A specialist maker of heavy industrial robots sells and services them through dealers. One joint needs an AC servo motor with a toothed input pinion, bolted straight to the joint's reducer. The joint has its own brake. A dealer must be able to exchange a worn pinion or a failed position sensor at the bench, leaving rotor and winding in place.

The reducer offers a 174 mm square frame, a 114.3 mm pilot and four M12 bolts on a 200 mm circle. Its wheels mesh with 26 teeth of module 1.5, 20° and profile shift -0.2, lying 156 to 195 mm ahead of the mounting face. Its end bearing takes a 30 g6 journal between 204 and 226 mm. The reducer's oil reaches the motor inside the pilot.

The robot's amplifier is of the 200 V class. It reads 2,500 lines a turn, an index, three pole signals and an overheat contact, and supplies 5 V. The harness plugs fit MS3102 receptacles, shell 22 with 4 pins and shell 20 with 17, both on top.

| Need | Target or limit |
|---|---|
| Torque at stall, continuous | 23 N m |
| Torque at 2,000 rpm, continuous | 17 N m (3.5 kW) |
| Peak torque, low speed, one second | 69 N m |
| Amplifier current | 23 A steady, 80 A for one second |
| Sensor supply | 0.35 A |
| Surroundings | 40 °C, no fan |
| Protection, plugs mated | IP55 |
| Length behind mounting face | 400 mm |
| Height above shaft, without plugs | 135 mm |
| Outline, connectors apart | inside the 174 mm square |
| Mass with pinion | 41 kg |
| Factory cost | €900 |
| Volume | 3,000 a year |

The designer's answer:

## What the joint asks of the motor

The pinion's pitch radius is 19.5 mm, so the peak puts 69 / 0.0195 = 3.5 kN on the teeth. Their life isn't shown yet; it must be worked out with the data of the reducer's wheels. Stall is the hard thermal case: one phase can carry the crest of the current for as long as the arm holds still, and no fan helps.

## Decisions

**1. The stator stack is the outer wall.** A 5 mm casing inside the same outline would cut the stack from 170 to 160 mm across. Torque goes with diameter squared, so 150 mm of stack would become 150 × (170/160)² = 169 mm. That still fits in 400 mm, but it adds a casting, a bored fit and a joint that heat must cross. The cost aim decides: bare octagonal sheets, 170 across flats, painted.

**2. Ferrite magnets stand between the poles.** With a 110 mm bore and 150 mm of stack, 23 N m needs 23 / (2π × 0.055² × 0.15) = 8 kPa of shear at the air gap, which ferrite can give if its flux is gathered. Each pole is fed by two magnet faces of 27.5 mm, 55 mm in all, across a pole pitch of 43 mm. Ferrite arcs on the surface would need at least 55/43.2 × 150 = 191 mm of stack. That uses up the length limit and adds about 6 kg, which breaks the mass limit. Neodymium would shorten the motor, but the length is available and the money is not.

**3. The winding suits the amplifier.** Thirty-six slots and eight poles give 72 small cogging steps a turn, where 24 slots would give 24 larger ones. Each phase has two paths of 72 turns, each turn four strands of 0.85 mm. I estimate 151 V between lines at 2,000 rpm with cold magnets, and 22.6 A at 23 N m with hot ones. That is 11.3 A / 2.27 mm² = 5 A/mm². Three 130 °C thermostats in series, one in each phase, cover the uneven heating at stall.

**4. Four bars tie the core together.** Steel bars lie in every second corner, welded to the sheets and to a 5 mm plate at each end. M6 screws through each bracket run into these bars, so no long bolt crosses the motor. Spigots on the plates are turned from the bore after welding. Their 0.07 mm play lets a bracket shift 0.035 mm, against an air gap of 0.6 mm.

**5. Aluminium brackets.** The pair weighs about 3 kg in A356. In iron it would weigh about 5 kg more, and the motor would reach 41.5 kg. At 3,000 a year a gravity die pays and tolerates the thick bearing boss. It asks for 1.2° of draft outside, 2° on cores and 1.5 mm of machining stock.

**6. The rotor is a pack of poles between stainless plates.** Plain steel plates would short the magnets from pole to pole. A magnet pulls outward with 0.241 kg × 209² × 0.0375 m = 0.4 kN at full speed. Hooks on the poles hold it, and rods through the poles carry the load into the plates and a middle disc. The shaft steps 40, 39, 38 mm, so the hot pack slides freely until its last 9 mm. I estimate a grip of 168 N m at 120 °C, to be tested.

**7. One bearing locates and the other floats.** The front 6308 is held both ways. The rear 6306 slides in a steel holder under a wave washer, so the shaft can grow. The reducer's end bearing takes most of the tooth load: with one mesh at peak, and the shaft taken as a beam on these two bearings alone, the front bearing sees 3.77 kN × 39.5/236.5 = 0.6 kN. The front bearing's keeper is screwed on from inside into blind threads, so its screws open no way for oil into the motor. A lip seal runs on the 35 mm shaft at 3.7 m/s. Against the reducer's oil it needs a hardened track, which isn't in the model yet, and a leak test. The rear bearing has shields that don't rub, because it sits beside the encoder.

**8. The pinion is a separate piece on a taper.** Teeth cut on the shaft would save parts, but a worn tooth would then cost a rotor. A slit bush, drawn in by four M6 screws, grips the keyed shaft and centres the pinion. At 10 N m each screw pulls about 8.3 kN. The bush rubs on both shaft and pinion as it is drawn in, so with friction of 0.12 the taper carries 33 kN / (0.042 + 0.12 + 0.12) × 0.12 × 23.4 mm = 330 N m. Two M6 threads in the bush take bolts that push the pinion off.

**9. The encoder is a unit with its own bearings.** One line of the disc is 2π × 18.5 / 2,500 = 0.046 mm wide at the reading radius, so the run-out of a large motor bearing would show in the signal. A spindle in two preloaded 608 bearings carries the disc, and an Oldham coupling drives it. The dealer changes the unit by four screws, whose slots allow 5° of trim each way.

**10. Wires stay inside.** The power receptacle stands on a 15 mm block above the rear bracket, which keeps its shell clear of the bracket's wall. The feedback receptacle sits on a moulded cap. Its loom lies in a loop round the encoder, so the cap lifts far enough to unplug it. The earth lead ends on a lug inside the rear bracket.

## Making

- Stator and rotor sheets: progressive dies, 0.5 mm electrical steel; 300 and 292 a motor justify the tools.
- Shaft, holder, keeper, rods, bars, bush and encoder metalwork: turned, with bearing seats ground on the shafts.
- Rotor plates and middle disc: cut from stainless plate and bored. Stator end plates: cut from mild steel plate, finished after welding.
- Pinion: forged, hobbed, carburised and ground.
- Cap and encoder cover: moulded in glass-filled PBT, with drafted walls.
- Connector block: milled. Gaskets and slot insulation: die cut; phase papers: cut by laser.
- Bought: bearings, seals, magnets, coupling, code disc, optics, thermostats, receptacles and fasteners.

## Assembly and service

1. Stack and weld the core, turn its ends from the bore, then line, wind, bind and varnish it.
2. Fit the rear bracket, lead the wires out, and fit block and power receptacle.
3. Build the pole pack, shrink it on the shaft at 180 °C, balance it and press on the rear bearing.
4. Fit front bearing and keeper in their bracket, press this onto the shaft and set the snap ring.
5. Feed the rotor in from the front on a guide, because the magnets pull toward the bore.
6. Fit bearing holder, lip seal and encoder. Trim the encoder with direct current holding the rotor.
7. Plug in the leads, close the cap, then fit key, bush and pinion.

For a new pinion the dealer slackens the set screw and draw screws and uses the two push-off threads. For a new encoder he lifts the cap, changes the unit and trims it as in step 6.

## Check against the brief

| Target | Verdict |
|---|---|
| 23 N m at stall, 40 °C | To be tested; winding estimated at 115 °C if the reducer draws 3 W/K from the flange, which the buyer must confirm. A phase held at the crest loses twice the mean; its heat is still to be worked out |
| 17 N m at 2,000 rpm | To be tested; the voltage under load must first be calculated against 200 V |
| 69 N m peak | To be tested; estimated to take the full 80 A |
| 23 A steady | To be tested; estimate 22.6 A |
| Sensor supply | Met by sum of loads: 0.11 A of 0.35 A |
| IP55 | To be tested |
| Length | Met: 358 mm of 400 mm |
| Height | Met: 121.5 mm of 135 mm, at the power receptacle |
| Outline | Met: flange 174 mm, rear bracket 171 mm; connectors and their block alone stand outside |
| Mass | Met by calculation: 36.5 kg of 41 kg |
| Reducer and harness faces | Met: pilot 114.28 mm, four 13.5 mm holes on 200 mm, teeth at 156 to 195 mm, journal 29.985 mm at 204 to 226 mm; shells 22 and 20 on top; disc with index and three pole tracks |
| Bench exchange | Met for pinion and encoder: both come off with rotor and winding in place |
| €900 | Not costed; ferrite, the bare stack and gravity castings serve it, but a priced parts list is due |

Other weak spots still open:

- The encoder's sockets are rated to 105 °C. I expect 94 to 99 °C there at continuous stall, but 104 to 106 °C as a thermostat opens, which can pass the limit for that moment. Sockets rated to 125 °C must replace them. The first heat run must measure the temperature there.
- The peak leaves no current in reserve. If 80 A gives less than 69 N m, the stack must grow.
- With no casing, protection along the stack rests on varnish and paint. If water gets in, the core must be impregnated under vacuum.

design.py (build123d, millimetres) builds the pieces and their assembly, and ends with product, the parts list, where each made piece names the folder of its shop programs. Its other words: bodies: what moves as one, the first standing still; joins: how the copies of a body hold; joints: a tree, each at 0 in the pose drawn; cables: drawn only; order: each copy with the way it comes from, and how far; show: about six seconds of the product at work; stands: false if it is held, hung or bolted down; mounted: what a wall, door or bench holds; part_of: the larger machine; in_place: wound, tied or threaded where it sits; yearly: how many are made in a year; spec: the ratings, loads, sizes and flows of such a product; drives: what moves each axis. Part 1 of 3:

FILE: design.py
"""Caseless AC servo motor, 174 frame, 23 N m at stall and 2,000 rpm, with the input pinion of a robot joint.

Every piece is built along z, which runs from the flange toward the cap; y is up.
A size that ends in _Z is a station: its distance behind the flange face.
"""
import math

from build123d import *


# Fits and threads
SLIP = 0.03  # off a spigot that centres a piece
PRESS, SHRINK = 0.03, 0.08  # on the rotor's rods, and on its seats (x6 in H7), which the stainless plates still grip when hot
BEARING_FIT, SMALL_FIT = 0.01, 0.005  # on a bearing seat, k5
LEAD_IN = 0.5
PITCH = {2.5: 0.45, 3: 0.5, 4: 0.7, 5: 0.8, 6: 1, 8: 1.25}
CLEAR = {2.5: 2.9, 3: 3.4, 4: 4.5, 5: 5.5, 6: 6.6}
CAST_DRAFT, CORE_DRAFT, CAST_STOCK = 1.2, 2, 1.5
MOULD_DRAFT = 1
GASKET_T, GASKET_GAP, GASKET_W = 1.5, 1.2, 2  # rubber rings under the connectors, and the depth of their seats
CAP_GASKET_T, CAP_GASKET_GAP = 1.5, 1  # closed-cell sponge, free and squeezed

# Flange: 174 servo frame, pilot 114.3 h7, four M12 on a 200 circle
FLANGE, FLANGE_R, FLANGE_T = 174, 15, 11
LAND, LAND_T = 172, 6  # the narrower front land, which ends at the parting line
BULGE_R = 8.4
PAD_W, PAD_LEN, PAD_T, PAD_SPOT = 32, 20, 16, 26  # round-ended pads behind the mounting holes, spot-faced for an ISO 7089 M12 washer
MOUNT_R, MOUNT_A, MOUNT_D = 100, 45, 13.5
PILOT_D, PILOT_H = 114.28, 3.2
AXIS_HEIGHT = FLANGE / 2

# Body
BODY, BODY_R = 170, 3  # across flats; corner radius
FRONT_LEN, PLATE_T, STACK, REAR_LEN = 51, 5, 150, 80
STACK_Z = FRONT_LEN + PLATE_T
STACK_END_Z = STACK_Z + STACK
REAR_Z = STACK_END_Z + PLATE_T
BACK_Z = REAR_Z + REAR_LEN
TIE_R, TIE_A = 85, 22.5  # four screws and bars, in every second corner
TIE_HEAD_D, TIE_HEAD_DEPTH = 11, 7
BAR_D, BAR_THREAD, BAR_SHORT = 10, 19, 0.5  # the bars end under the joint faces
BAR_LEN = STACK + 2 * (PLATE_T - BAR_SHORT)
SPIGOT_D, SPIGOT_PLAY, SPIGOT_H, PLATE_BORE = 157, 0.07, 4, 152  # centres each bracket within a tenth of the air gap; turned true to the bore after welding
DOWEL_D, DOWEL_FIT, DOWEL_HOLE, DOWEL_LEN, DOWEL_A = 4, 0.01, 4.3, 8, TIE_A + 45  # clocks each bracket
ROOM_D = 154  # inside the brackets, at their rims

# Stator core and winding
SHEET = 0.5
STATOR_BORE, SLOTS, TOOTH = 110, 36, 4
SLOT_MOUTH, SLOT_FROM, SLOT_CENTRE = 2.6, 56.4, 70
SLOT_ANGLE = 360 / SLOTS
SLOT_R = SLOT_CENTRE * math.sin(math.radians(SLOT_ANGLE / 2)) - TOOTH / 2
BAR_HOLE, WELD_GAP = BAR_D + 0.25, 3
FILM_T, FOLD_R, CUFF = 0.25, 0.4, 3  # liners, separators and phase papers
WEDGE_T, WEDGE_TO = 0.35, 60  # its legs lie inside the liner's, so that 4 mm of creepage part the wire from the iron
SEPARATOR_FROM, SEPARATOR_TO = 65.55, 68  # between the two coil sides of a slot
COIL_SPAN, COIL_STRAIGHT, COIL_SKEW, COIL_NOSE = 4, 5, 18, 6
OVERHANG = COIL_STRAIGHT + COIL_SKEW + COIL_NOSE
TOP_SIDE = [(56.8, 2.15), (WEDGE_TO, 2.6), (65.15, 3.4)]  # radius and half width of a coil side near the bore
BOTTOM_SIDE = [(65.85, 3), (70.5, 3.8), (73.5, 1.5)]  # and of one at the slot's bottom
NOSE_FROM, NOSE_TO, NOSE_GAP = 58.3, 73, 4.4  # the end turns are formed to these radii, 3 mm clear of the brackets
BAND_D, BAND_T, BAND_W = 2 * NOSE_TO + 0.25, 0.8, 5  # glass tape round the end turns
LAYER_TAPE_LEN = COIL_STRAIGHT + COIL_SKEW - CUFF  # it carries the separators on between the layers of the end turns
PAPER_OUT, PAPER_SLIT, PAPER_SHORT = 1.5, (64.8, 66.3), 0.5  # past the noses; where it straddles the layer tape; short of the straight
PHASE_OF = "UUWVVUWWV"  # the phases of nine neighbouring coils, two poles
LINK_D, LINK_RISE, LINK_R = 1.8, 9, {"U": 60.2, "V": 65.6, "W": 71}  # sleeved links between the coils of a phase
THERMOSTAT, THERMOSTAT_FROM, THERMOSTAT_A = (12, 3.4, 5), 60, (65, 95, 125)  # one between two noses of each phase, in line with the grommet
SHEATH_T, SHEATH_FROM = (NOSE_GAP - THERMOSTAT[1]) / 2, 52  # its sleeve, shut at the outer end, runs 8 mm on along the leads
THERMOSTAT_Z = STACK_END_Z + OVERHANG - COIL_NOSE / 2 + SHEATH_T

# Rotor
POLES, AIR_GAP, POLE_CROWN, POLE_BORE = 8, 0.6, 1.6, 46
ROTOR_R = STATOR_BORE / 2 - AIR_GAP
MAGNET_T, MAGNET_H, MAGNET_FROM, MAGNET_PLAY, HOOK = 12, 27.5, 23.7, 0.1, 1.5
MAGNET_R, MAGNET_LEN = MAGNET_FROM + MAGNET_H / 2, STACK - 1
ROD_D, ROD_R, ROD_A, ROD_OUT = 10, 41, 180 / POLES, 4
ROD_END_D, ROD_HOLE_LEAD, ROD_SHORT = 8.5, 0.3, 1  # the front shoulder stops on its plate; the rear one stays under the face of the stack
END_PLATE_D, END_PLATE_T, DISC_D, DISC_T = 104, 8, 108, 4
SECTION = (STACK - DISC_T) / 2
ROD_LEN = STACK + 2 * (END_PLATE_T + ROD_OUT)
PACK_Z = STACK_Z - END_PLATE_T
# The shaft steps down toward the rear, so that the hot pack runs free until the last 9 mm
PACK_D, DISC_BORE_D, CLOSING_D, DISC_PLAY = 40, 39, 38, 0.15
PACK_KEY, PACK_KEY_DEPTH, PACK_KEYWAY_R = (6, 6, 20), 3.5, 22.8  # DIN 6885; it clocks the poles to the encoder's slot
PACK_KEY_Z = PACK_Z + END_PLATE_T / 2
BALANCE_M, BALANCE_R = 8, 44  # eight tapped holes in each plate; a set screw in one corrects 80 g mm

# Bearings and seal: bore, outside, width
FRONT_BEARING, FRONT_BEARING_Z = (40, 90, 23), 10  # 6308
REAR_BEARING, REAR_BEARING_Z = (30, 72, 19), 264  # 6306
SEAL_D, SEAL_T = 106, 7
SEAL_SEAT_Z = SEAL_T - PILOT_H + 0.3
SHOULDER_BORE, BOSS_D, WEB_T = 78, 110, 11
RIB_T, RIB_H = 6, 11  # eight ribs round the bearing boss
KEEPER_D, KEEPER_T, KEEPER_SPIGOT, KEEPER_GAP = 108, 5, 1.2, 0.2  # it bears on the outer ring, clear of the boss
KEEPER_R, KEEPER_A, KEEPER_THREAD = 50, 45, 10.5
KEEPER_Z = FRONT_BEARING_Z + FRONT_BEARING[2]
BOSS_END_Z = KEEPER_Z + KEEPER_SPIGOT - KEEPER_GAP
RING_GROOVE, RING_T, RING_D = (37.5, 1.85), 1.75, 48  # DIN 471 ring for a 40 shaft
WAVE, WAVE_GAP, WAVE_SQUEEZE = (REAR_BEARING[1], 63, 0.8), 3, 0.3  # outside, bore, thickness; it is split, and clings in its bore
LIP_GRIP, LIP_AT, GARTER_D = 0.25, 5, 1.8  # the seal's lip, how far it lies ahead of the seal's back, and the spring round it

# Shaft
SHAFT_D, SHAFT_OUT, SHAFT_STEP_Z = 35, 79, 4.5
ABUTMENT_D, WAIST_D, STUB_D, STUB_END_Z = 50, 37, 18, 289
RELIEF_W, RELIEF_DEPTH, CENTRE_D = 2, 0.3, 6
REAR_CENTRE_D = 10.6  # a whole cone is left under the coupling's slot, for grinding between centres
KEY_W, KEY_H, KEY_LEN = KEY = (10, 8, 45)  # DIN 6885
KEY_Z, KEY_DEPTH, HUB_KEY_DEPTH = -51, 5, 3.3
KEY_A = 159
TANG_W, TANG_H, COUPLING_T, COUPLING_FLOAT = 4, 4, 4, 0.5  # Oldham coupling in two slots 4 H9, with its room each way
LEAF_T, LEAF_FROM, LEAF_LEAN, LEAF_GRIP = 1.4, 3.5, 0.1, 0.03  # its tangs are split into leaves, whose crests press on both flanks
SLOT_LEAD, TANG_LEAD = 1, 0.5
STEM_D, STEM_HOLE, STEM_LEN = 3.5, 3.8, 3  # a stem centres the coupling on the encoder's shaft

# Collar: a slit taper bush that four screws draw into the pinion
COLLAR_Z, COLLAR_D, COLLAR_T, COLLAR_GAP = -26, 74, 11.5, 5.5
NOTCH_R, NOTCH_AT = 12, 42
DRAW_R, DRAW_A, DRAW_LEN, DRAW_THREAD = 29, 45, 30, 13.5  # hexagon heads, which a spanner reaches before the flange
JACK_A = 110  # two M6 threads, in which M6 x 18 bolts push the pinion off its taper
DRAW_WASHER, LOCK_WASHER, EARTH_WASHER = (6.4, 12, 1.6), (6.1, 11.8, 1.6), (4.1, 7, 1.2)  # bore, outside, thickness
TAPER_D, TAPER, SLEEVE_LEN, SLIT = 48, 1 / 12, 30, 2
SET_SCREW_AT, SET_SCREW_LEN, SET_SCREW_WINDOW = 11, 10, 8  # it bears on the key through the bush

# Pinion: lengths run forward from its rear face
PINION_Z = COLLAR_Z - COLLAR_T - COLLAR_GAP
HUB_D, HUB_LEN, CONE_END, NECK_D = 70.5, 19, 88, 34.5
TEETH, MODULE, SHIFT, BACKLASH, PRESSURE_ANGLE = 26, 1.5, -0.2, 0.1, 20
TEETH_FROM, TEETH_TO, TOOTH_BEVEL = 113, 152, (3, 1.7)
TIP_D = MODULE * (TEETH + 2 + 2 * SHIFT)
ROOT_D = TIP_D - 4.5 * MODULE
STEP_D, STEP_END = 34, 158.5
JOURNAL_D, PINION_LEN, NOSE_D, NOSE_LEN = 30, 187.5, 25, 4.5
JOURNAL_PLAY = 0.015  # 30 g6: it slides into the reducer's bearing
VENT_AT, VENT_THREAD, WITNESS_AT, WITNESS = 42.5, 14, 169.5, (0.6, 0.2)
SEAT_DEPTH = SHAFT_OUT + PINION_Z  # the shaft's end stops here
POCKET_D, POCKET_DEPTH = 24, 48

# Rear bracket: lengths run from its rim
REAR_BODY, REAR_PARTING, REAR_WALL = 171, 62, 10
REAR_NOTCH_R, REAR_HEAD_AT, REAR_SPOT = 9, 64, 15
CORNER_PAD_R, CORNER_PAD_FROM, CAP_PAD_R, CAP_PAD_FROM = 14, 55, 8, 63
OPENING_D = 111  # passes the rotor's guide, and a hand to the leads
EARTH_R, EARTH_A = 64, -22
BLOCK, BLOCK_R, BLOCK_H, BLOCK_Z, BLOCK_SEAT_Y = 42.5, 2.5, 15, 269, REAR_BODY / 2
BLOCK_BORE, POWER_SEAT = 32.5, 39  # the panel hole of an MS3102 shell 22
LEAD_HOLE, BUSH_BORE, BUSH_RIM_D, BUSH_RIM_T, BUSH_LEN = 22, 19, 26, 1.5, 11  # a rubber bush lines the leads' hole

# Bearing holder
HOLDER_Z, HOLDER_HUB_D, HOLDER_SPIGOT_H = REAR_BEARING_Z - 2, 84, 8
HOLDER_D, HOLDER_T, HOLDER_R = 132, 5, 60.5
REGISTER_D, GROMMET_D, GROMMET_R, THERMAL_LEAD_D = 50, 7, 50.5, 1.3

# Encoder: lengths run from the face of its flange
ENCODER_Z = BACK_Z + HOLDER_T
ENCODER_FLANGE_D, ENCODER_FLANGE_T, ENCODER_SPIGOT_H = 88, 6, 6
ENCODER_R, ENCODER_A, ENCODER_TRIM, ENCODER_D = 39.5, 45, 5, 66  # the screws stand in slots: 5 degrees each way trim it to the poles
ORING, ORING_GROOVE, ORING_AT = (46, 2), (46.9, 2.7), -2.9
SMALL_BEARING, SMALL_BEARING_AT, HEAD_BORE = (8, 22, 7), 4, 19.5  # two 608
SPACER_BORE, SPACER_LEN = 8.2, 4  # between their inner rings
SMALL_BEARINGS_AT = [SMALL_BEARING_AT, SMALL_BEARING_AT + SMALL_BEARING[2] + SPACER_LEN]
SMALL_BEARING_END = SMALL_BEARINGS_AT[1] + SMALL_BEARING[2]
PRELOAD, PRELOAD_GAP = (SMALL_BEARING[1], 19, 0.3), 1.5  # a wave spring on the shoulder presses the pair, through the spacer, onto the ring
PRELOAD_AT = SMALL_BEARING_AT - PRELOAD_GAP
CLIP_GROOVE, CLIP_T = (23, 1.1), 1  # DIN 472 ring for a 22 bore; it takes the coupling's push, and keeps the disc off the array
CLIP_END = SMALL_BEARING_END + CLIP_T
WELL_D, WELL_AT = 53, CLIP_END + 2
NOSE_RING_D, DISC_BORE, DISC_SEAT_D, DISC_SEAT_T, DISC_SPIGOT_H = 11.5, 7, 24, 3, 1.5
CODE_D, CODE_BORE, CODE_T, CODE_AT = 46, 14, 1, WELL_AT + 6  # the disc clears the lens even with the spring pressed flat
CODE_PLAY = 0.4  # the disc is centred by its tracks while it turns, and elastic adhesive fills the play
OPTICS_X, OPTICAL_GAP, DETECTOR = -18.5, 0.7, (5, 5, 1)  # a phased array in collimated light reads across 0.3 to 1 mm
ENCODER_LEN = CODE_AT + CODE_T + OPTICAL_GAP + DETECTOR[2]
EMITTER_POCKET, EMITTER_SUNK, EMITTER_BASE, EMITTER_H, LENS_D = 10, 2, 3.5, 6, 7
LEAD_PADS_R, LEAD_PADS_A = 25, (206, 214.5)  # where the emitter's leads pass the board
BOARD_T, BOARD_HOLE, BOARD_SCREW_R, BOARD_SCREW_A = 1.6, 2.7, 29.5, 30
BOARD_PIN_D, BOARD_PIN_HOLE, BOARD_PIN_LEN, BOARD_PIN_OUT = 2, 2.05, 6, 1.5  # two dowels put the array over the tracks
BOARD_TOP = ENCODER_LEN + BOARD_T
SIGNAL_PLUG, SIGNAL_PLUG_AT = (20.9, 5.5, 8.5), (0, 21.8)  # Molex CLIK-Mate 1.25, 14 ways, mated
THERMAL_PLUG, THERMAL_PLUG_AT = (5.9, 5.5, 8.5), (-14, 13.8)  # Molex CLIK-Mate 1.25, 2 ways, mated
SOCKET_H, SOCKET_OFFSET = 6.5, 0.8  # a socket's middle lies off that of its pads, toward the latch
COVER_WALL, COVER_SKIRT, COVER_ROOM, COVER_WELL, FINGER_ROOM = 2, 5, 3, 5.4, (4, 7)

# Cap: lengths run from its rim
CAP_Z = BACK_Z + CAP_GASKET_GAP
CAP_RIM, CAP_RIM_T, CAP_WALL = 168, 3.5, 3
CAP_BODY, CAP_BODY_R, CAP_LEN, CAP_DRAFT = 143, 24, 66, 3
EAR_H, EAR_WALL, EAR_FLOOR = 19, 2.5, 4.5
EAR = [(66, 27), (77, 30), (CAP_RIM / 2, 23)]  # radius and half width
CAP_SCREW_R, CAP_SCREW_A = 76.5, 45
LIMITER_D, LIMITER_RIM_D, LIMITER_RIM_T = 6, 8, 0.8  # bushes that carry the screws' force and set the gasket's squeeze
CAP_RIB_T, CAP_RIB_H, CAP_RIB_AT = 1.8, 5, 42
DORMER_W, DORMER_LEN, DORMER_Y, DORMER_T = 42, 55, 83, 4.4
FEEDBACK_Z = 325
FEEDBACK_HOLE, FEEDBACK_SEAT = 29.3, 35  # the panel hole of an MS3102 shell 20
INSERT_HOLE, INSERT_DEPTH, INSERT_RIB_X, INSERT_RIB_T = 4, 4.5, 10.5, 6.4  # blind, in two ribs under the dormer's roof

# Receptacles, MS3102: flange, hole spacing, thread, shell behind the flange
POWER, FEEDBACK = (41.3, 31.8, 34.9, 31.8), (38.1, 29.4, 31.8, 28.6)  # shell sizes 22 and 20
RECEPTACLE_T, BARREL_H, BACK_SHELL, PIN_AT = 3, 18, 7, 4.8
POWER_Y = BLOCK_SEAT_Y + BLOCK_H

# Rating plate and label
PLATE, LABEL, PLATE_Z = (66, 58, 0.5), (49, 50, 0.2), 177
RIVET_D, RIVET_HOLE, RIVET_HEAD, RIVET_GRID = 1.5, 1.4, (2.6, 0.9), (61, 53)  # a drive screw in each corner

UP = (Align.CENTER, Align.CENTER, Align.MIN)
DOWN = (Align.CENTER, Align.CENTER, Align.MAX)


def tan(degrees):
    return math.tan(math.radians(degrees))


def polar(radius, degrees):
    return radius * math.cos(math.radians(degrees)), radius * math.sin(math.radians(degrees))


def around(radius, count, first=0):
    return [polar(radius, first + 360 * k / count) for k in range(count)]


def corners(spacing):
    return around(spacing / math.sqrt(2), 4, 45)


def both_sides(points):
    """An outline that is symmetric about x, from its upper half."""
    return [(x, -y) for x, y in points] + points[::-1]


def level(z, forward=False):
    """The plane at z, facing the cap or the flange."""
    return Plane((0, 0, z), x_dir=(1, 0, 0), z_dir=(0, 0, -1 if forward else 1))


def on_top(y, z):
    """The plane at height y, facing up, with its origin over z."""
    return Plane((0, y, z), x_dir=(1, 0, 0), z_dir=(0, 1, 0))


def half_section(points):
    """The sketch of a turned piece from its (radius, z) corners."""
    with BuildSketch(Plane.XZ) as sketch:
        Polygon(*points, align=None)
    return sketch.sketch.faces()[0]


def ring_section(outside, bore, z0, z1):
    return half_section([(bore / 2, z0), (outside / 2, z0), (outside / 2, z1), (bore / 2, z1)])


def octagon(flats, radius=BODY_R):
    with BuildSketch(mode=Mode.PRIVATE) as sketch:
        RegularPolygon(flats / 2, 8, major_radius=False, rotation=22.5)
        fillet(sketch.vertices(), radius)
    return sketch.sketch


def folded(points, thickness):
    """The section of a film that is folded along a middle line."""
    with BuildSketch(mode=Mode.PRIVATE) as sketch:
        with BuildLine():
            FilletPolyline(*points, radius=FOLD_R + thickness / 2)
        trace(line_width=thickness)
    return sketch.sketch


def drilled(d, depth):
    """A hole down from each active location."""
    Cylinder(d / 2, depth, align=DOWN, mode=Mode.SUBTRACT)


def tapped(m, depth, blind=True):
    """A tapped hole; a blind one is drilled three pitches deeper."""
    drilled(m, depth)
    if blind:
        drilled(m - PITCH[m], depth + 3 * PITCH[m])


def lead_in(d):
    """A chamfer on the mouth of a hole at each active location."""
    Cone(d / 2, d / 2 + LEAD_IN, LEAD_IN, align=DOWN, mode=Mode.SUBTRACT)


def coupling_slot(face):
    """The slot for a tang, along y of the plane face, with a lead-in on both flanks."""
    flank = [(TANG_W / 2, -TANG_H), (TANG_W / 2, -SLOT_LEAD), (TANG_W / 2 + SLOT_LEAD, 0)]
    with BuildSketch(Plane(face.origin, x_dir=face.x_dir, z_dir=-face.y_dir)) as section:
        Polygon(*flank, *((-x, z) for x, z in flank[::-1]), align=None)
    extrude(section.sketch, amount=STUB_D / 2, both=True, mode=Mode.SUBTRACT)


def centre_hole(z, way, d=CENTRE_D):
    """The section of a 60 degree centre in the face at z."""
    return half_section([(0, z), (d / 2, z), (0, z + way * d / 2 / tan(30))])


def relief(d, shoulder, way):
    """The section of a grinding relief in diameter d, beside a shoulder."""
    return ring_section(d + 0.2, d - 2 * RELIEF_DEPTH, shoulder, shoulder + way * RELIEF_W)


# ---------------------------------------------------------------- brackets

def front_casting():
    floor_r = ROOM_D / 2 - (FRONT_LEN - WEB_T) * tan(CORE_DRAFT)
    boss_r = BOSS_D / 2 + (BOSS_END_Z - WEB_T) * tan(CORE_DRAFT)
    rim, boss_end, nose = FRONT_LEN + CAST_STOCK, BOSS_END_Z + CAST_STOCK, -PILOT_H - CAST_STOCK
    with BuildPart() as part:
        for z in (LAND_T, -CAST_STOCK):
            lean = (LAND_T - z) * tan(CAST_DRAFT)
            with BuildSketch(level(z)):
                RectangleRounded(LAND - 2 * lean, LAND - 2 * lean, FLANGE_R - 1 - lean)
                with PolarLocations(TIE_R, 4, TIE_A):
                    Circle(BULGE_R - lean)
        loft(ruled=True)
        with BuildSketch(level(LAND_T)):
            RectangleRounded(FLANGE, FLANGE, FLANGE_R)
        extrude(amount=FLANGE_T - LAND_T, taper=CAST_DRAFT)
        with BuildSketch(level(FLANGE_T)):
            with PolarLocations(MOUNT_R - PAD_LEN / 2, 4, MOUNT_A):
                SlotCenterToCenter(PAD_LEN, PAD_W)
        extrude(amount=PAD_T + 1 - FLANGE_T, taper=CORE_DRAFT)
        with BuildSketch(level(FLANGE_T)):
            add(octagon(BODY + (FRONT_LEN - FLANGE_T) * tan(CAST_DRAFT)))
        extrude(amount=rim - FLANGE_T, taper=CAST_DRAFT)
        pilot_r = PILOT_D / 2 + CAST_STOCK
        with BuildSketch(Plane.XZ) as pilot:
            Polygon((0, 0), (pilot_r + 6, 0), (pilot_r + 6, -CAST_STOCK), (pilot_r + 0.3, -CAST_STOCK), (pilot_r, nose), (0, nose), align=None)
            fillet(pilot.vertices().sort_by(Axis.X)[-3], 2)
        revolve(axis=Axis.Z)
        # room for the end turns, round the bearing boss
        with BuildSketch(Plane.XZ) as room:
            Polygon((0, boss_end), (BOSS_D / 2, boss_end), (boss_r, WEB_T), (floor_r, WEB_T),
                    (ROOM_D / 2, rim), (0, rim), align=None)
            fillet(room.vertices().group_by(Axis.Y)[0], 4)
        revolve(axis=Axis.Z, mode=Mode.SUBTRACT)
        with BuildSketch(level(WEB_T - 1)):
            with PolarLocations((boss_r + floor_r) / 2, 8, TIE_A):
                Rectangle(floor_r - boss_r + 6, RIB_T)
        extrude(amount=RIB_H + 1, taper=3)
        # cored seats of seal and bearing; the web between them carries the riser and is bored out
        seal_r, seat_r = SEAL_D / 2 - CAST_STOCK, FRONT_BEARING[1] / 2 - CAST_STOCK
        for mouth, floor, r in ((nose, SEAL_SEAT_Z - CAST_STOCK, seal_r), (boss_end, FRONT_BEARING_Z + CAST_STOCK, seat_r)):
            with BuildSketch(Plane.XZ) as seat:
                Polygon((0, mouth), (r, mouth), (r - abs(mouth - floor) * tan(CORE_DRAFT), floor), (0, floor), align=None)
                fillet(seat.vertices().sort_by(Axis.X)[-2], 2)
            revolve(axis=Axis.Z, mode=Mode.SUBTRACT)
    return part.part


FRONT_FACE = [(PILOT_D / 2 - LEAD_IN, -PILOT_H), (PILOT_D / 2, LEAD_IN - PILOT_H), (PILOT_D / 2, 0), (FLANGE, 0)]
SEAL_BORE = [(SEAL_D / 2 + LEAD_IN, -PILOT_H), (SEAL_D / 2, 1 - PILOT_H), (SEAL_D / 2, SEAL_SEAT_Z), (SHOULDER_BORE / 2, SEAL_SEAT_Z)]
BEARING_BORE = [(FRONT_BEARING[1] / 2 + LEAD_IN, BOSS_END_Z), (FRONT_BEARING[1] / 2, BOSS_END_Z - 1),
                (FRONT_BEARING[1] / 2, FRONT_BEARING_Z), (SHOULDER_BORE / 2, FRONT_BEARING_Z)]


def register(rim, way):
    """The bore in a bracket's rim that takes the stator's spigot."""
    r, floor = SPIGOT_D / 2, rim + way * (SPIGOT_H + 1)
    return [(r + LEAD_IN, rim), (r, rim + way * LEAD_IN), (r, floor), (ROOM_D / 2 - 2, floor)]


def make_front_bracket():
    with BuildPart() as part:
        add(front_casting())
        revolve(half_section([*FRONT_FACE, (FLANGE, -10), (0, -10), (0, FRONT_LEN + 10), (FLANGE, FRONT_LEN + 10), (FLANGE, FRONT_LEN),
                              *register(FRONT_LEN, -1), (BOSS_D / 2 + 2, FRONT_LEN - SPIGOT_H - 1), (BOSS_D / 2 + 2, BOSS_END_Z),
                              *BEARING_BORE, *SEAL_BORE[::-1]]), Axis.Z, mode=Mode.SUBTRACT)
        with Locations(level(FRONT_LEN)):
            with PolarLocations(MOUNT_R, 4, MOUNT_A):
                drilled(MOUNT_D, FRONT_LEN)
            with PolarLocations(TIE_R, 4, TIE_A):
                drilled(CLEAR[6], FRONT_LEN)
            with Locations(polar(TIE_R, DOWEL_A)):
                drilled(DOWEL_HOLE, DOWEL_LEN / 2 + 1)
        with Locations(level(PAD_T + 1)), PolarLocations(MOUNT_R, 4, MOUNT_A):
            drilled(PAD_SPOT, 1)
        with Locations(level(TIE_HEAD_DEPTH)), PolarLocations(TIE_R, 4, TIE_A):
            drilled(TIE_HEAD_D, TIE_HEAD_DEPTH)
        with Locations(level(BOSS_END_Z)), PolarLocations(KEEPER_R, 4, KEEPER_A):
            tapped(4, KEEPER_THREAD)
    return part.part


REAR_FLOOR = REAR_LEN - REAR_WALL
REAR_DOWEL_A = 225 - DOWEL_A  # the rear end plate is the front one turned over


def screw_notches():
    """The notches in which the heads of the rear screws lie."""
    with BuildSketch(mode=Mode.PRIVATE) as sketch:
        with PolarLocations(TIE_R + REAR_NOTCH_R, 4, TIE_A):
            SlotCenterToCenter(2 * REAR_NOTCH_R, 2 * REAR_NOTCH_R)
    return sketch.sketch


def rear_room():
    """The hollow of the rear bracket"""
    with BuildPart() as part:
        with BuildSketch(Plane.XZ) as room:
            Polygon((0, -CAST_STOCK), (ROOM_D / 2, -CAST_STOCK), (ROOM_D / 2 - REAR_FLOOR * tan(CORE_DRAFT), REAR_FLOOR), (0, REAR_FLOOR), align=None)
            fillet(room.vertices().group_by(Axis.Y)[-1].sort_by(Axis.X)[-1], 3)
        revolve(axis=Axis.Z)
        for start, radius, at, first in ((CORNER_PAD_FROM, CORNER_PAD_R, TIE_R, TIE_A), (CAP_PAD_FROM, CAP_PAD_R, CAP_SCREW_R, CAP_SCREW_A)):
            with Locations(level(start)), PolarLocations(at, 4, first):
                Cone(radius - 1, radius, REAR_FLOOR - start, align=UP, mode=Mode.SUBTRACT)
    return part.part


def rear_casting():
    back, hole_r = REAR_LEN + CAST_STOCK, OPENING_D / 2 - CAST_STOCK
    with BuildPart() as part:
        with BuildSketch(level(REAR_PARTING)) as outline:
            add(octagon(REAR_BODY))
        extrude(amount=-REAR_PARTING - CAST_STOCK, taper=CAST_DRAFT)
        extrude(outline.sketch, amount=back - REAR_PARTING, taper=CAST_DRAFT)
        # pad for the connector block
        with BuildSketch(level(REAR_PARTING)) as pad:
            with Locations((0, BLOCK_SEAT_Y + CAST_STOCK)):
                Rectangle(BLOCK + 1, 6, align=(Align.CENTER, Align.MAX))
        extrude(amount=BLOCK_Z - BLOCK / 2 - REAR_Z - REAR_PARTING, taper=CAST_DRAFT)
        extrude(pad.sketch, amount=back - REAR_PARTING, taper=CAST_DRAFT)
        add(rear_room(), mode=Mode.SUBTRACT)
        revolve(half_section([(0, REAR_FLOOR), (hole_r - 0.5, REAR_FLOOR), (hole_r, back), (0, back)]), Axis.Z, mode=Mode.SUBTRACT)
        with BuildSketch(level(back)):
            add(screw_notches())
        extrude(amount=REAR_HEAD_AT + 1 - back, taper=CORE_DRAFT, mode=Mode.SUBTRACT)
    return part.part


OPENING = [(OPENING_D / 2 + LEAD_IN, REAR_LEN), (OPENING_D / 2, REAR_LEN - LEAD_IN), (OPENING_D / 2, REAR_FLOOR - 1)]
BLOCK_THREAD, CAP_THREAD = 8, 9


def make_rear_bracket():
    with BuildPart() as part:
        add(rear_casting())
        revolve(half_section([(0, -10), (FLANGE, -10), (FLANGE, 0), *register(0, 1), (OPENING_D / 2, SPIGOT_H + 1), *OPENING[::-1],
                              (FLANGE, REAR_LEN), (FLANGE, REAR_LEN + 10), (0, REAR_LEN + 10)]), Axis.Z, mode=Mode.SUBTRACT)
        with Locations(level(REAR_LEN)):
            with PolarLocations(TIE_R, 4, TIE_A):
                drilled(REAR_SPOT, REAR_LEN - REAR_HEAD_AT)
                drilled(CLEAR[6], REAR_LEN)
            with PolarLocations(HOLDER_R, 4):
                tapped(5, REAR_WALL, blind=False)
            with PolarLocations(CAP_SCREW_R, 4, CAP_SCREW_A):
                tapped(4, CAP_THREAD)
            with Locations(polar(EARTH_R, EARTH_A)):
                tapped(4, REAR_WALL, blind=False)
        with Locations(level(DOWEL_LEN / 2 + 1)), Locations(polar(TIE_R, REAR_DOWEL_A)):
            drilled(DOWEL_HOLE, DOWEL_LEN / 2 + 1)
        with Locations(on_top(BLOCK_SEAT_Y, BLOCK_Z - REAR_Z)):
            Box(2 * BLOCK, 2 * BLOCK, 2, align=UP, mode=Mode.SUBTRACT)
            drilled(LEAD_HOLE, 16)
            with Locations(*corners(POWER[1])):
                tapped(3, BLOCK_THREAD)
    return part.part


KEEPER_SECTION = [(SHOULDER_BORE / 2, 0), (FRONT_BEARING[1] / 2 - 0.1 - LEAD_IN, 0), (FRONT_BEARING[1] / 2 - 0.1, LEAD_IN),
                  (FRONT_BEARING[1] / 2 - 0.1, KEEPER_SPIGOT), (KEEPER_D / 2, KEEPER_SPIGOT),
                  (KEEPER_D / 2, KEEPER_SPIGOT + KEEPER_T), (SHOULDER_BORE / 2, KEEPER_SPIGOT + KEEPER_T)]


def make_keeper():
    with BuildPart() as part:
        revolve(half_section(KEEPER_SECTION), Axis.Z)
        with Locations(level(KEEPER_SPIGOT + KEEPER_T)), PolarLocations(KEEPER_R, 4, KEEPER_A):
            drilled(CLEAR[4], KEEPER_T)
    return part.part


HOLDER_FLANGE_AT = BACK_Z - HOLDER_Z
HOLDER_SPIGOT_AT = HOLDER_FLANGE_AT - HOLDER_SPIGOT_H
HOLDER_LEN = HOLDER_FLANGE_AT + HOLDER_T
WAVE_Z = REAR_BEARING_Z + REAR_BEARING[2]
HOLDER_OUTSIDE = [(HOLDER_HUB_D / 2 - LEAD_IN, 0), (HOLDER_HUB_D / 2, LEAD_IN), (HOLDER_HUB_D / 2, HOLDER_SPIGOT_AT),
                  ((OPENING_D - SLIP) / 2 - LEAD_IN, HOLDER_SPIGOT_AT), ((OPENING_D - SLIP) / 2, HOLDER_SPIGOT_AT + LEAD_IN),
                  ((OPENING_D - SLIP) / 2, HOLDER_FLANGE_AT), (HOLDER_D / 2, HOLDER_FLANGE_AT),
                  (HOLDER_D / 2, HOLDER_LEN - LEAD_IN), (HOLDER_D / 2 - LEAD_IN, HOLDER_LEN)]
HOLDER_INSIDE = [(REAR_BEARING[1] / 2 + 1, 0), (REAR_BEARING[1] / 2 + 0.01, 1.5), (REAR_BEARING[1] / 2 + 0.01, WAVE_Z + WAVE_GAP - HOLDER_Z),
                 (REGISTER_D / 2, WAVE_Z + WAVE_GAP - HOLDER_Z), (REGISTER_D / 2, HOLDER_LEN - 1.2), (REGISTER_D / 2 + 0.6, HOLDER_LEN)]
ENCODER_THREAD = 7.5


def make_bearing_holder():
    with BuildPart() as part:
        revolve(half_section(HOLDER_OUTSIDE + HOLDER_INSIDE[::-1]), Axis.Z)
        with Locations(level(HOLDER_LEN)):
            with PolarLocations(HOLDER_R, 4):
                drilled(CLEAR[5], HOLDER_T)
            with PolarLocations(ENCODER_R, 4, ENCODER_A):
                tapped(4, ENCODER_THREAD)
            with Locations((0, GROMMET_R)):
                drilled(GROMMET_D, HOLDER_T + HOLDER_SPIGOT_H)
    return part.part


# ---------------------------------------------------------------- stator

def slot_wall(x, inset=0):
    """Half the width of a slot at x; the teeth between are parallel."""
    return x * tan(SLOT_ANGLE / 2) - (TOOTH / 2 + inset) / math.cos(math.radians(SLOT_ANGLE / 2))


def slot_shape(start, inset=0):
    """A round-bottomed slot along x, from start outward."""
    touch = SLOT_CENTRE - (SLOT_R - inset) * math.sin(math.radians(SLOT_ANGLE / 2))
    with BuildSketch(mode=Mode.PRIVATE) as sketch:
        with BuildLine():
            walls = Polyline((touch, slot_wall(touch, inset)), (start, slot_wall(start, inset)),
                             (start, -slot_wall(start, inset)), (touch, -slot_wall(touch, inset)))
            ThreePointArc(walls @ 1, (SLOT_CENTRE + SLOT_R - inset, 0), walls @ 0)
        make_face()
    return sketch.sketch


def core_outline():
    """The outline of sheets and plates: each bar lies in a hole that opens to its corner, for the seam."""
    with BuildSketch(mode=Mode.PRIVATE) as sketch:
        add(octagon(BODY))
        with PolarLocations(TIE_R, 4, TIE_A):
            Circle(BAR_HOLE / 2, mode=Mode.SUBTRACT)
            Rectangle(BAR_HOLE, WELD_GAP, align=(Align.MIN, Align.CENTER), mode=Mode.SUBTRACT)
    return sketch.sketch


def make_stator_lamination():
    slot = slot_shape(SLOT_FROM)
    with BuildPart() as part:
        with BuildSketch():
            add(core_outline())
            Circle(STATOR_BORE / 2, mode=Mode.SUBTRACT)
            with PolarLocations(0, SLOTS):
                add(slot, mode=Mode.SUBTRACT)
            with PolarLocations(STATOR_BORE / 2, SLOTS):
                Rectangle(4, SLOT_MOUTH, mode=Mode.SUBTRACT)
        extrude(amount=SHEET)
    return part.part


def make_weld_seam():
    """Fills the opening over a tie bar, through both plates and the stack, flush with the corner."""
    outline = octagon(BODY)
    with BuildPart() as part:
        with BuildSketch():
            with Locations((TIE_R, 0)):
                Rectangle(BAR_HOLE, WELD_GAP, align=(Align.MIN, Align.CENTER))
                Circle(BAR_D / 2, mode=Mode.SUBTRACT)
            add(outline, rotation=-TIE_A, mode=Mode.INTERSECT)
        extrude(amount=STACK + 2 * PLATE_T)
    return part.part


SPIGOT_R = (SPIGOT_D - SPIGOT_PLAY) / 2
PLATE_SPIGOT = [(PLATE_BORE / 2, -SPIGOT_H), (SPIGOT_R - LEAD_IN, -SPIGOT_H), (SPIGOT_R, LEAD_IN - SPIGOT_H), (SPIGOT_R, 0), (PLATE_BORE / 2, 0)]


def make_stator_plate():
    with BuildPart() as part:
        with BuildSketch():
            add(core_outline())
            Circle(PLATE_BORE / 2, mode=Mode.SUBTRACT)
            with Locations(polar(TIE_R, DOWEL_A)):
                Circle(DOWEL_D / 2, mode=Mode.SUBTRACT)
        extrude(amount=PLATE_T)
        revolve(half_section(PLATE_SPIGOT), Axis.Z)
    return part.part


def make_tie_bar():
    with BuildPart() as part:
        Cylinder(BAR_D / 2, BAR_LEN, align=UP)
        chamfer(part.edges().filter_by(GeomType.CIRCLE), LEAD_IN)
        with Locations(level(BAR_LEN), level(0, forward=True)):
            tapped(6, BAR_THREAD)
    return part.part


def make_slot_liner():
    outside, inside = slot_shape(SLOT_FROM + 0.1), slot_shape(SLOT_FROM - 1, FILM_T)
    with BuildPart() as part:
        with BuildSketch():
            add(outside)
            add(inside, mode=Mode.SUBTRACT)
        extrude(amount=STACK + 2 * CUFF)
    return part.part


def channel_line(start, end, thickness):
    """The middle line of a channel that lies across a slot at the radius start, with its legs on the liner."""
    return both_sides([(x, slot_wall(x, FILM_T + thickness / 2)) for x in (end, start + thickness / 2)])


WEDGE_LINE, SEPARATOR_LINE = channel_line(SLOT_FROM, WEDGE_TO, WEDGE_T), channel_line(SEPARATOR_FROM, SEPARATOR_TO, FILM_T)
WEDGE_LEN, SEPARATOR_LEN = STACK + 2 * CUFF, STACK + 2 * COIL_STRAIGHT


def make_slot_wedge():
    section = folded(WEDGE_LINE, WEDGE_T)
    with BuildPart() as part:
        extrude(section, amount=WEDGE_LEN, dir=(0, 0, 1))
    return part.part


def make_slot_separator():
    section = folded(SEPARATOR_LINE, FILM_T)
    with BuildPart() as part:
        extrude(section, amount=SEPARATOR_LEN, dir=(0, 0, 1))
    return part.part


def make_coil():
    """A lap coil: one side near the bore, the other at the bottom of a slot four further on."""
    half, count = COIL_SPAN * SLOT_ANGLE / 2, 3
    steps = [(-COIL_STRAIGHT - COIL_SKEW * k / count, k / count) for k in range(count, -1, -1)]
    steps += [(STACK - z, share) for z, share in steps[::-1]]
    with BuildPart() as part:
        for side, way in ((TOP_SIDE, 1), (BOTTOM_SIDE, -1)):
            for z, share in steps:
                with BuildSketch(level(z)), PolarLocations(0, 1, way * half * (1 - share)):
                    Polygon(*both_sides([(r + share * (min(max(r, NOSE_FROM), NOSE_TO) - r), w) for r, w in side]), align=None)
            loft(ruled=True)
        with BuildSketch(level(steps[0][0], forward=True), level(steps[-1][0])):
            Polygon(*both_sides([(r, slot_wall(r, (NOSE_GAP - TOOTH) / 2)) for r in (NOSE_FROM, NOSE_TO)]), align=None)
        extrude(amount=COIL_NOSE)
    return part.part


def make_layer_tape():
    with BuildPart() as part:
        revolve(ring_section(2 * SEPARATOR_FROM, 2 * (SEPARATOR_FROM - FILM_T), 0, LAYER_TAPE_LEN), Axis.Z)
    return part.part


# A phase paper lies between the noses of two phases, on one of them, and sends a leg along each layer.
# Its x is the radius; z runs toward the stack from where the coils leave their noses.
PAPER_Y, PAPER_END = (FILM_T - NOSE_GAP) / 2, -COIL_NOSE - PAPER_OUT
PAPER_LEGS = [(NOSE_FROM - 0.5, PAPER_SLIT[0], 1), (PAPER_SLIT[1], NOSE_TO, -1)]  # inner and outer radius, and the way it leans
PAPER_ROOT = -COIL_NOSE / 2


def paper_line(inner, outer, way):
    """The (y, z) middle line of one leg: on the nose, then midway between the two coils."""
    lean = way * (inner + outer) / 2 * math.sin(math.radians(COIL_SPAN * SLOT_ANGLE / 2)) / COIL_SKEW
    end = COIL_SKEW - PAPER_SHORT
    return [(PAPER_Y, PAPER_END), (PAPER_Y, PAPER_Y / lean), (lean * end, end)]


def make_front_phase_paper():
    with BuildPart() as part:
        for inner, outer, way in PAPER_LEGS:
            with BuildPart():
                extrude(Plane.YZ * folded(paper_line(inner, outer, way), FILM_T), amount=NOSE_TO, dir=(1, 0, 0))
                revolve(ring_section(2 * outer, 2 * inner, -OVERHANG, OVERHANG), Axis.Z, mode=Mode.INTERSECT)
        with Locations((sum(PAPER_SLIT) / 2, PAPER_Y, PAPER_END)):
            Box(2 * (PAPER_SLIT[1] - PAPER_SLIT[0]), FILM_T, PAPER_ROOT - PAPER_END, align=UP)
    return part.part


def make_rear_phase_paper():
    front = make_front_phase_paper()
    with BuildPart() as part:
        mirror(front, about=Plane.XY)
    return part.part


def make_binding():
    with BuildPart() as part:
        revolve(ring_section(BAND_D + 2 * BAND_T, BAND_D, -BAND_W / 2, BAND_W / 2), Axis.Z)
    return part.part


def make_thermostat():
    with BuildPart() as part:
        Box(*THERMOSTAT, align=(Align.MIN, Align.CENTER, Align.CENTER))
        fillet(part.edges().filter_by(Axis.X), 1)
    return part.part


def make_thermostat_sleeve():
    """x = 0 is its open end."""
    length = THERMOSTAT_FROM + THERMOSTAT[0] - SHEATH_FROM
    with BuildPart() as part:
        with BuildSketch(Plane.YZ):
            RectangleRounded(NOSE_GAP, THERMOSTAT[2] + 2 * SHEATH_T, 1 + SHEATH_T)
        extrude(amount=length + SHEATH_T)
        with BuildSketch(Plane.YZ):
            RectangleRounded(*THERMOSTAT[1:], 1)
        extrude(amount=length, mode=Mode.SUBTRACT)
    return part.part


# ---------------------------------------------------------------- rotor

PACK_SEATS = [(PACK_D + SHRINK, STACK_Z + 1), (DISC_BORE_D - DISC_PLAY, STACK_Z + SECTION + DISC_T + 1),
              (CLOSING_D + SHRINK, STACK_END_Z + END_PLATE_T + 1)]  # diameter, and the station where it ends in a lead-in cone
SEAT_CONE = 2


def shaft_outline():
    """(radius, z) from the front end to the rear one, without the grooves."""
    end, seat, rear = (SHAFT_D - SLIP) / 2, (FRONT_BEARING[0] + BEARING_FIT) / 2, (REAR_BEARING[0] + BEARING_FIT) / 2
    steps = [corner for (d, z), (after, _) in zip(PACK_SEATS, [*PACK_SEATS[1:], (WAIST_D, None)]) for corner in ((d / 2, z), (after / 2, z + SEAT_CONE))]
    return [(end - 1, -SHAFT_OUT), (end, 2.5 - SHAFT_OUT), (end, SHAFT_STEP_Z),
            (seat - LEAD_IN, SHAFT_STEP_Z), (seat, SHAFT_STEP_Z + 1), (seat, KEEPER_Z),
            (ABUTMENT_D / 2 - LEAD_IN, KEEPER_Z), (ABUTMENT_D / 2, KEEPER_Z + LEAD_IN), (ABUTMENT_D / 2, PACK_Z),
            (PACK_SEATS[0][0] / 2, PACK_Z), *steps, (WAIST_D / 2, REAR_BEARING_Z),
            (rear, REAR_BEARING_Z), (rear, WAVE_Z), (rear - LEAD_IN, WAVE_Z + 1),
            (STUB_D / 2, WAVE_Z + 1), (STUB_D / 2, STUB_END_Z - LEAD_IN), (STUB_D / 2 - LEAD_IN, STUB_END_Z)]

SHAFT_RELIEFS = [(FRONT_BEARING[0], KEEPER_Z, -1), (PACK_D, PACK_Z, 1), (REAR_BEARING[0], REAR_BEARING_Z, 1)]


def make_shaft():
    with BuildPart() as part:
        revolve(half_section([(0, -SHAFT_OUT), *shaft_outline(), (0, STUB_END_Z)]), Axis.Z)
        for place in SHAFT_RELIEFS:
            revolve(relief(*place), Axis.Z, mode=Mode.SUBTRACT)
        revolve(ring_section(RING_D, RING_GROOVE[0], FRONT_BEARING_Z - RING_GROOVE[1], FRONT_BEARING_Z), Axis.Z, mode=Mode.SUBTRACT)
        revolve(centre_hole(-SHAFT_OUT, 1), Axis.Z, mode=Mode.SUBTRACT)
        revolve(centre_hole(STUB_END_Z, -1, REAR_CENTRE_D), Axis.Z, mode=Mode.SUBTRACT)
        with BuildSketch(Plane.YZ.offset(SHAFT_D / 2 - KEY_DEPTH)), Locations((0, KEY_Z)):
            SlotOverall(KEY_LEN, KEY_W, rotation=90)
        extrude(amount=KEY_H, mode=Mode.SUBTRACT)
        with BuildSketch(Plane.YZ.offset(PACK_D / 2 - PACK_KEY_DEPTH)), Locations((0, PACK_KEY_Z)):
            SlotOverall(PACK_KEY[2], PACK_KEY[0], rotation=90)
        extrude(amount=ABUTMENT_D / 2, mode=Mode.SUBTRACT)
        coupling_slot(level(STUB_END_Z))
    return part.part


POCKET = (MAGNET_H + 2 * MAGNET_PLAY, MAGNET_T + 2 * MAGNET_PLAY)
DISC_POCKET = (MAGNET_H + 6 * MAGNET_PLAY, MAGNET_T + 6 * MAGNET_PLAY)  # cut by laser; resin fills the play
ROD_HOLE = ROD_D + 0.1


def make_rotor_lamination():
    """Eight crowned poles."""
    pitch, hook_y = 360 / POLES, MAGNET_T / 2 - HOOK
    hook_a = math.degrees(math.asin(hook_y / (ROTOR_R - POLE_CROWN)))
    with BuildPart() as part:
        with BuildSketch():
            with BuildLine():
                for k in range(POLES):
                    crown = ThreePointArc(polar(ROTOR_R - POLE_CROWN, k * pitch + hook_a), polar(ROTOR_R, (k + 0.5) * pitch),
                                          polar(ROTOR_R - POLE_CROWN, (k + 1) * pitch - hook_a))
                    Line(crown @ 1, polar(ROTOR_R - POLE_CROWN, (k + 1) * pitch + hook_a))
            make_face()
            Circle(POLE_BORE / 2, mode=Mode.SUBTRACT)
            with PolarLocations(MAGNET_R, POLES):
                Rectangle(*POCKET, mode=Mode.SUBTRACT)
            with PolarLocations(ROTOR_R, POLES):
                Rectangle(10, 2 * hook_y, mode=Mode.SUBTRACT)
            with PolarLocations(ROD_R, POLES, ROD_A):
                Circle(ROD_HOLE / 2, mode=Mode.SUBTRACT)
        extrude(amount=SHEET)
    return part.part


def end_plate(bore, inner_face):
    """The pack goes onto the shaft front first, and the rods enter at the plane inner_face."""
    with BuildPart() as part:
        with BuildSketch():
            Circle(END_PLATE_D / 2)
            Circle(bore / 2, mode=Mode.SUBTRACT)
            with PolarLocations(ROD_R, POLES):
                Circle(ROD_END_D / 2, mode=Mode.SUBTRACT)
        extrude(amount=END_PLATE_T)
        with Locations(level(0, forward=True)):
            lead_in(bore)
        with Locations(inner_face), PolarLocations(ROD_R, POLES):
            Cone(ROD_END_D / 2, ROD_END_D / 2 + ROD_HOLE_LEAD, ROD_HOLE_LEAD, align=DOWN, mode=Mode.SUBTRACT)
        with Locations(level(END_PLATE_T)), PolarLocations(BALANCE_R, POLES, ROD_A):
            tapped(BALANCE_M, END_PLATE_T, blind=False)
    return part.part


def make_rotor_plate():
    plate = end_plate(PACK_D, level(END_PLATE_T))
    with BuildPart() as part:
        add(plate)
        Box(PACK_KEYWAY_R, PACK_KEY[0], END_PLATE_T, align=(Align.MIN, Align.CENTER, Align.MIN), mode=Mode.SUBTRACT)
    return part.part


def make_closing_plate():
    return end_plate(CLOSING_D, level(0, forward=True))


def make_middle_disc():
    """A hoop that holds rods and magnets against their centrifugal force; it slips over the shaft."""
    with BuildPart() as part:
        with BuildSketch():
            Circle(DISC_D / 2)
            Circle(DISC_BORE_D / 2, mode=Mode.SUBTRACT)
            with PolarLocations(ROD_R, POLES):
                Circle(ROD_HOLE / 2, mode=Mode.SUBTRACT)
            with PolarLocations(MAGNET_R, POLES, ROD_A):
                Rectangle(*DISC_POCKET, mode=Mode.SUBTRACT)
        extrude(amount=DISC_T)
        with Locations(level(0, forward=True)):
            lead_in(DISC_BORE_D)
    return part.part


ROD_END_R = (ROD_END_D + PRESS) / 2
ROD_FRONT = [(ROD_END_R - LEAD_IN, 0), (ROD_END_R, 1), (ROD_END_R, ROD_OUT + END_PLATE_T), (ROD_D / 2, ROD_OUT + END_PLATE_T)]
ROD_REAR_AT = ROD_OUT + END_PLATE_T + STACK - ROD_SHORT
ROD_REAR = [(ROD_END_R - LEAD_IN, ROD_LEN), (ROD_END_R, ROD_LEN - 1), (ROD_END_R, ROD_REAR_AT), (ROD_D / 2, ROD_REAR_AT - 1)]


def make_rotor_rod():
    with BuildPart() as part:
        revolve(half_section([(0, 0), *ROD_FRONT, *ROD_REAR[::-1], (0, ROD_LEN)]), Axis.Z)
    return part.part


def make_magnet():
    with BuildPart() as part:
        Box(MAGNET_H, MAGNET_T, MAGNET_LEN)
        chamfer(part.edges().filter_by(Axis.Z), 0.3)
    return part.part


# ---------------------------------------------------------------- pinion

def taper_r(depth):
    """The radius of the taper at a depth inside the pinion."""
    return (TAPER_D - TAPER * depth) / 2


def pinion_outline():
    """(radius, z) from the tip to the rear face."""
    journal, tip = (JOURNAL_D - JOURNAL_PLAY) / 2, TIP_D / 2
    along, down = TOOTH_BEVEL
    return [(NOSE_D / 2, -PINION_LEN), (journal, NOSE_LEN - PINION_LEN), (journal, -STEP_END),
            (STEP_D / 2 - LEAD_IN, -STEP_END), (STEP_D / 2, LEAD_IN - STEP_END), (STEP_D / 2, -TEETH_TO),
            (tip - down, -TEETH_TO), (tip, along - TEETH_TO), (tip, -TEETH_FROM - along), (NECK_D / 2, 1 - TEETH_FROM),
            (NECK_D / 2, -CONE_END - 2), (HUB_D / 2, -HUB_LEN), (HUB_D / 2, -LEAD_IN), (HUB_D / 2 - LEAD_IN, 0)]


PINION_BORE = [(TAPER_D / 2 + LEAD_IN, 0), (taper_r(LEAD_IN), -LEAD_IN), (taper_r(SEAT_DEPTH), -SEAT_DEPTH), (POCKET_D / 2, -SEAT_DEPTH)]


def tooth_gap():
    """One gap between involute flanks, about x."""
    pitch_r, alpha = MODULE * TEETH / 2, math.radians(PRESSURE_ANGLE)
    base_r = pitch_r * math.cos(alpha)
    width = MODULE * (math.pi / 2 - 2 * SHIFT * math.tan(alpha)) + BACKLASH

    def flank(r, way):
        a = math.acos(min(base_r / r, 1))
        return polar(r, way * math.degrees(width / 2 / pitch_r + math.tan(a) - a - math.tan(alpha) + alpha))

    with BuildSketch(mode=Mode.PRIVATE) as sketch:
        with BuildLine():
            sides = [ThreePointArc(*(flank(r, way) for r in (base_r, pitch_r, TIP_D / 2 + 0.1))) for way in (1, -1)]
            Line(sides[0] @ 1, sides[1] @ 1)
            Polyline(sides[0] @ 0, flank(ROOT_D / 2, 0.85), flank(ROOT_D / 2, -0.85), sides[1] @ 0)
        make_face()
    return sketch.sketch


def make_pinion():
    gap = tooth_gap()
    with BuildPart() as part:
        revolve(half_section([(0, -PINION_LEN), *pinion_outline(), *PINION_BORE, (POCKET_D / 2, -POCKET_DEPTH), (0, -POCKET_DEPTH)]), Axis.Z)
        revolve(relief(JOURNAL_D, -STEP_END, -1), Axis.Z, mode=Mode.SUBTRACT)
        revolve(ring_section(STEP_D, JOURNAL_D - 2 * WITNESS[1], -WITNESS_AT - WITNESS[0], -WITNESS_AT), Axis.Z, mode=Mode.SUBTRACT)
        revolve(centre_hole(-PINION_LEN, 1), Axis.Z, mode=Mode.SUBTRACT)
        with BuildSketch(level(-TEETH_TO)), PolarLocations(0, TEETH):
            add(gap)
        extrude(amount=TEETH_TO - TEETH_FROM + 1, mode=Mode.SUBTRACT)
        with PolarLocations(DRAW_R, 4, DRAW_A):
            tapped(6, DRAW_THREAD)
        with Locations(Plane((HUB_D / 2, 0, -SET_SCREW_AT), z_dir=(1, 0, 0))):
            tapped(6, HUB_D / 2 - SHAFT_D / 2, blind=False)
        with Locations(Plane((HUB_D / 2, 0, -VENT_AT), z_dir=(1, 0, 0))):  # vents the blind bore
            tapped(4, VENT_THREAD, blind=False)
            drilled(4 - PITCH[4], HUB_D / 2)
    return part.part


SLEEVE_FROM = COLLAR_T + COLLAR_GAP
COLLAR_LEN = SLEEVE_FROM + SLEEVE_LEN
COLLAR_OUTSIDE = [(taper_r(SLEEVE_LEN) - LEAD_IN, -COLLAR_LEN), (taper_r(SLEEVE_LEN - LEAD_IN), LEAD_IN - COLLAR_LEN), (taper_r(-COLLAR_GAP), -COLLAR_T),
                  (COLLAR_D / 2 - 0.3, -COLLAR_T), (COLLAR_D / 2, 0.3 - COLLAR_T), (COLLAR_D / 2, -0.3), (COLLAR_D / 2 - 0.3, 0)]
COLLAR_INSIDE = [(SHAFT_D / 2 + LEAD_IN, -COLLAR_LEN), (SHAFT_D / 2, LEAD_IN - COLLAR_LEN), (SHAFT_D / 2, -LEAD_IN), (SHAFT_D / 2 + LEAD_IN, 0)]


def make_collar():
    with BuildPart() as part:
        revolve(half_section(COLLAR_OUTSIDE + COLLAR_INSIDE[::-1]), Axis.Z)
        with PolarLocations(NOTCH_AT, 4):
            drilled(2 * NOTCH_R, COLLAR_T)
        with PolarLocations(DRAW_R, 4, DRAW_A):
            drilled(CLEAR[6], COLLAR_T)
        with PolarLocations(DRAW_R, 2, JACK_A):
            tapped(6, COLLAR_T, blind=False)
        Box(SHAFT_D / 2 + HUB_KEY_DEPTH, KEY_W, COLLAR_LEN, align=(Align.MIN, Align.CENTER, Align.MAX), mode=Mode.SUBTRACT)
        Box(COLLAR_D / 2, SLIT, COLLAR_LEN, align=(Align.MAX, Align.CENTER, Align.MAX), mode=Mode.SUBTRACT)
        with Locations(Plane((COLLAR_D / 2, 0, -SLEEVE_FROM - SET_SCREW_AT), z_dir=(1, 0, 0))):
            drilled(SET_SCREW_WINDOW, COLLAR_D / 2)
    return part.part


def make_key(size):
    width, height, length = size
    with BuildPart() as part:
        with BuildSketch(Plane.YZ):
            SlotOverall(length, width, rotation=90)
        extrude(amount=height)
    return part.part


# ---------------------------------------------------------------- encoder

ENCODER_OUTSIDE = [((REGISTER_D - SLIP) / 2 - LEAD_IN, -ENCODER_SPIGOT_H), ((REGISTER_D - SLIP) / 2, LEAD_IN - ENCODER_SPIGOT_H),
                   ((REGISTER_D - SLIP) / 2, 0), (ENCODER_FLANGE_D / 2, 0), (ENCODER_FLANGE_D / 2, ENCODER_FLANGE_T),
                   (ENCODER_D / 2, ENCODER_FLANGE_T), (ENCODER_D / 2, ENCODER_LEN - LEAD_IN), (ENCODER_D / 2 - LEAD_IN, ENCODER_LEN)]
ENCODER_INSIDE = [(WELL_D / 2, ENCODER_LEN), (WELL_D / 2, WELL_AT), (SMALL_BEARING[1] / 2 + LEAD_IN, WELL_AT), (SMALL_BEARING[1] / 2, WELL_AT - LEAD_IN),
                  (SMALL_BEARING[1] / 2, PRELOAD_AT), (HEAD_BORE / 2, PRELOAD_AT), (HEAD_BORE / 2, -ENCODER_SPIGOT_H)]
BOARD_THREAD, BOARD_PIN_DEPTH = 8, BOARD_PIN_LEN - BOARD_PIN_OUT + 0.5


def make_encoder_housing():
    with BuildPart() as part:
        revolve(half_section(ENCODER_OUTSIDE + ENCODER_INSIDE), Axis.Z)
        revolve(ring_section(REGISTER_D, ORING_GROOVE[0], ORING_AT - ORING_GROOVE[1] / 2, ORING_AT + ORING_GROOVE[1] / 2), Axis.Z, mode=Mode.SUBTRACT)
        revolve(ring_section(CLIP_GROOVE[0], HEAD_BORE, CLIP_END - CLIP_GROOVE[1], CLIP_END), Axis.Z, mode=Mode.SUBTRACT)
        with BuildSketch():
            for k in range(4):
                SlotArc(CenterArc((0, 0), ENCODER_R, ENCODER_A + 90 * k - ENCODER_TRIM, 2 * ENCODER_TRIM, mode=Mode.PRIVATE), CLEAR[4])
        extrude(amount=ENCODER_FLANGE_T, mode=Mode.SUBTRACT)
        with Locations(level(WELL_AT)), Locations((OPTICS_X, 0)):
            drilled(EMITTER_POCKET, EMITTER_SUNK)
        with Locations(level(ENCODER_LEN)):
            with PolarLocations(BOARD_SCREW_R, 3, BOARD_SCREW_A):
                tapped(2.5, BOARD_THREAD)
            with PolarLocations(BOARD_SCREW_R, 2):
                drilled(BOARD_PIN_D, BOARD_PIN_DEPTH)
                drilled(BOARD_PIN_D - 0.1, BOARD_PIN_DEPTH + 0.5)
    return part.part


HEAD_AT = STUB_END_Z + COUPLING_T - ENCODER_Z
HUB_END = CODE_AT + DISC_SPIGOT_H
ENCODER_SHAFT_OUTLINE = [((DISC_BORE - SLIP) / 2 - LEAD_IN, HUB_END), ((DISC_BORE - SLIP) / 2, HUB_END - 1),
                         ((DISC_BORE - SLIP) / 2, SMALL_BEARING_END), ((SMALL_BEARING[0] + SMALL_FIT) / 2, SMALL_BEARING_END - 1),
                         ((SMALL_BEARING[0] + SMALL_FIT) / 2, SMALL_BEARING_AT), (NOSE_RING_D / 2, SMALL_BEARING_AT),
                         (NOSE_RING_D / 2, SMALL_BEARING_AT - 1), (STUB_D / 2, SMALL_BEARING_AT - 1),
                         (STUB_D / 2, HEAD_AT + LEAD_IN), (STUB_D / 2 - LEAD_IN, HEAD_AT)]


def make_encoder_shaft():
    with BuildPart() as part:
        revolve(half_section([(0, HUB_END), *ENCODER_SHAFT_OUTLINE, (0, HEAD_AT)]), Axis.Z)
        coupling_slot(Plane((0, 0, HEAD_AT), x_dir=(0, 1, 0), z_dir=(0, 0, -1)))
        with Locations(level(HEAD_AT, forward=True)):
            drilled(STEM_HOLE, TANG_H + STEM_LEN + COUPLING_FLOAT)
    return part.part


def make_bearing_spacer():
    with BuildPart() as part:
        revolve(ring_section(NOSE_RING_D, SPACER_BORE, 0, SPACER_LEN), Axis.Z)
    return part.part
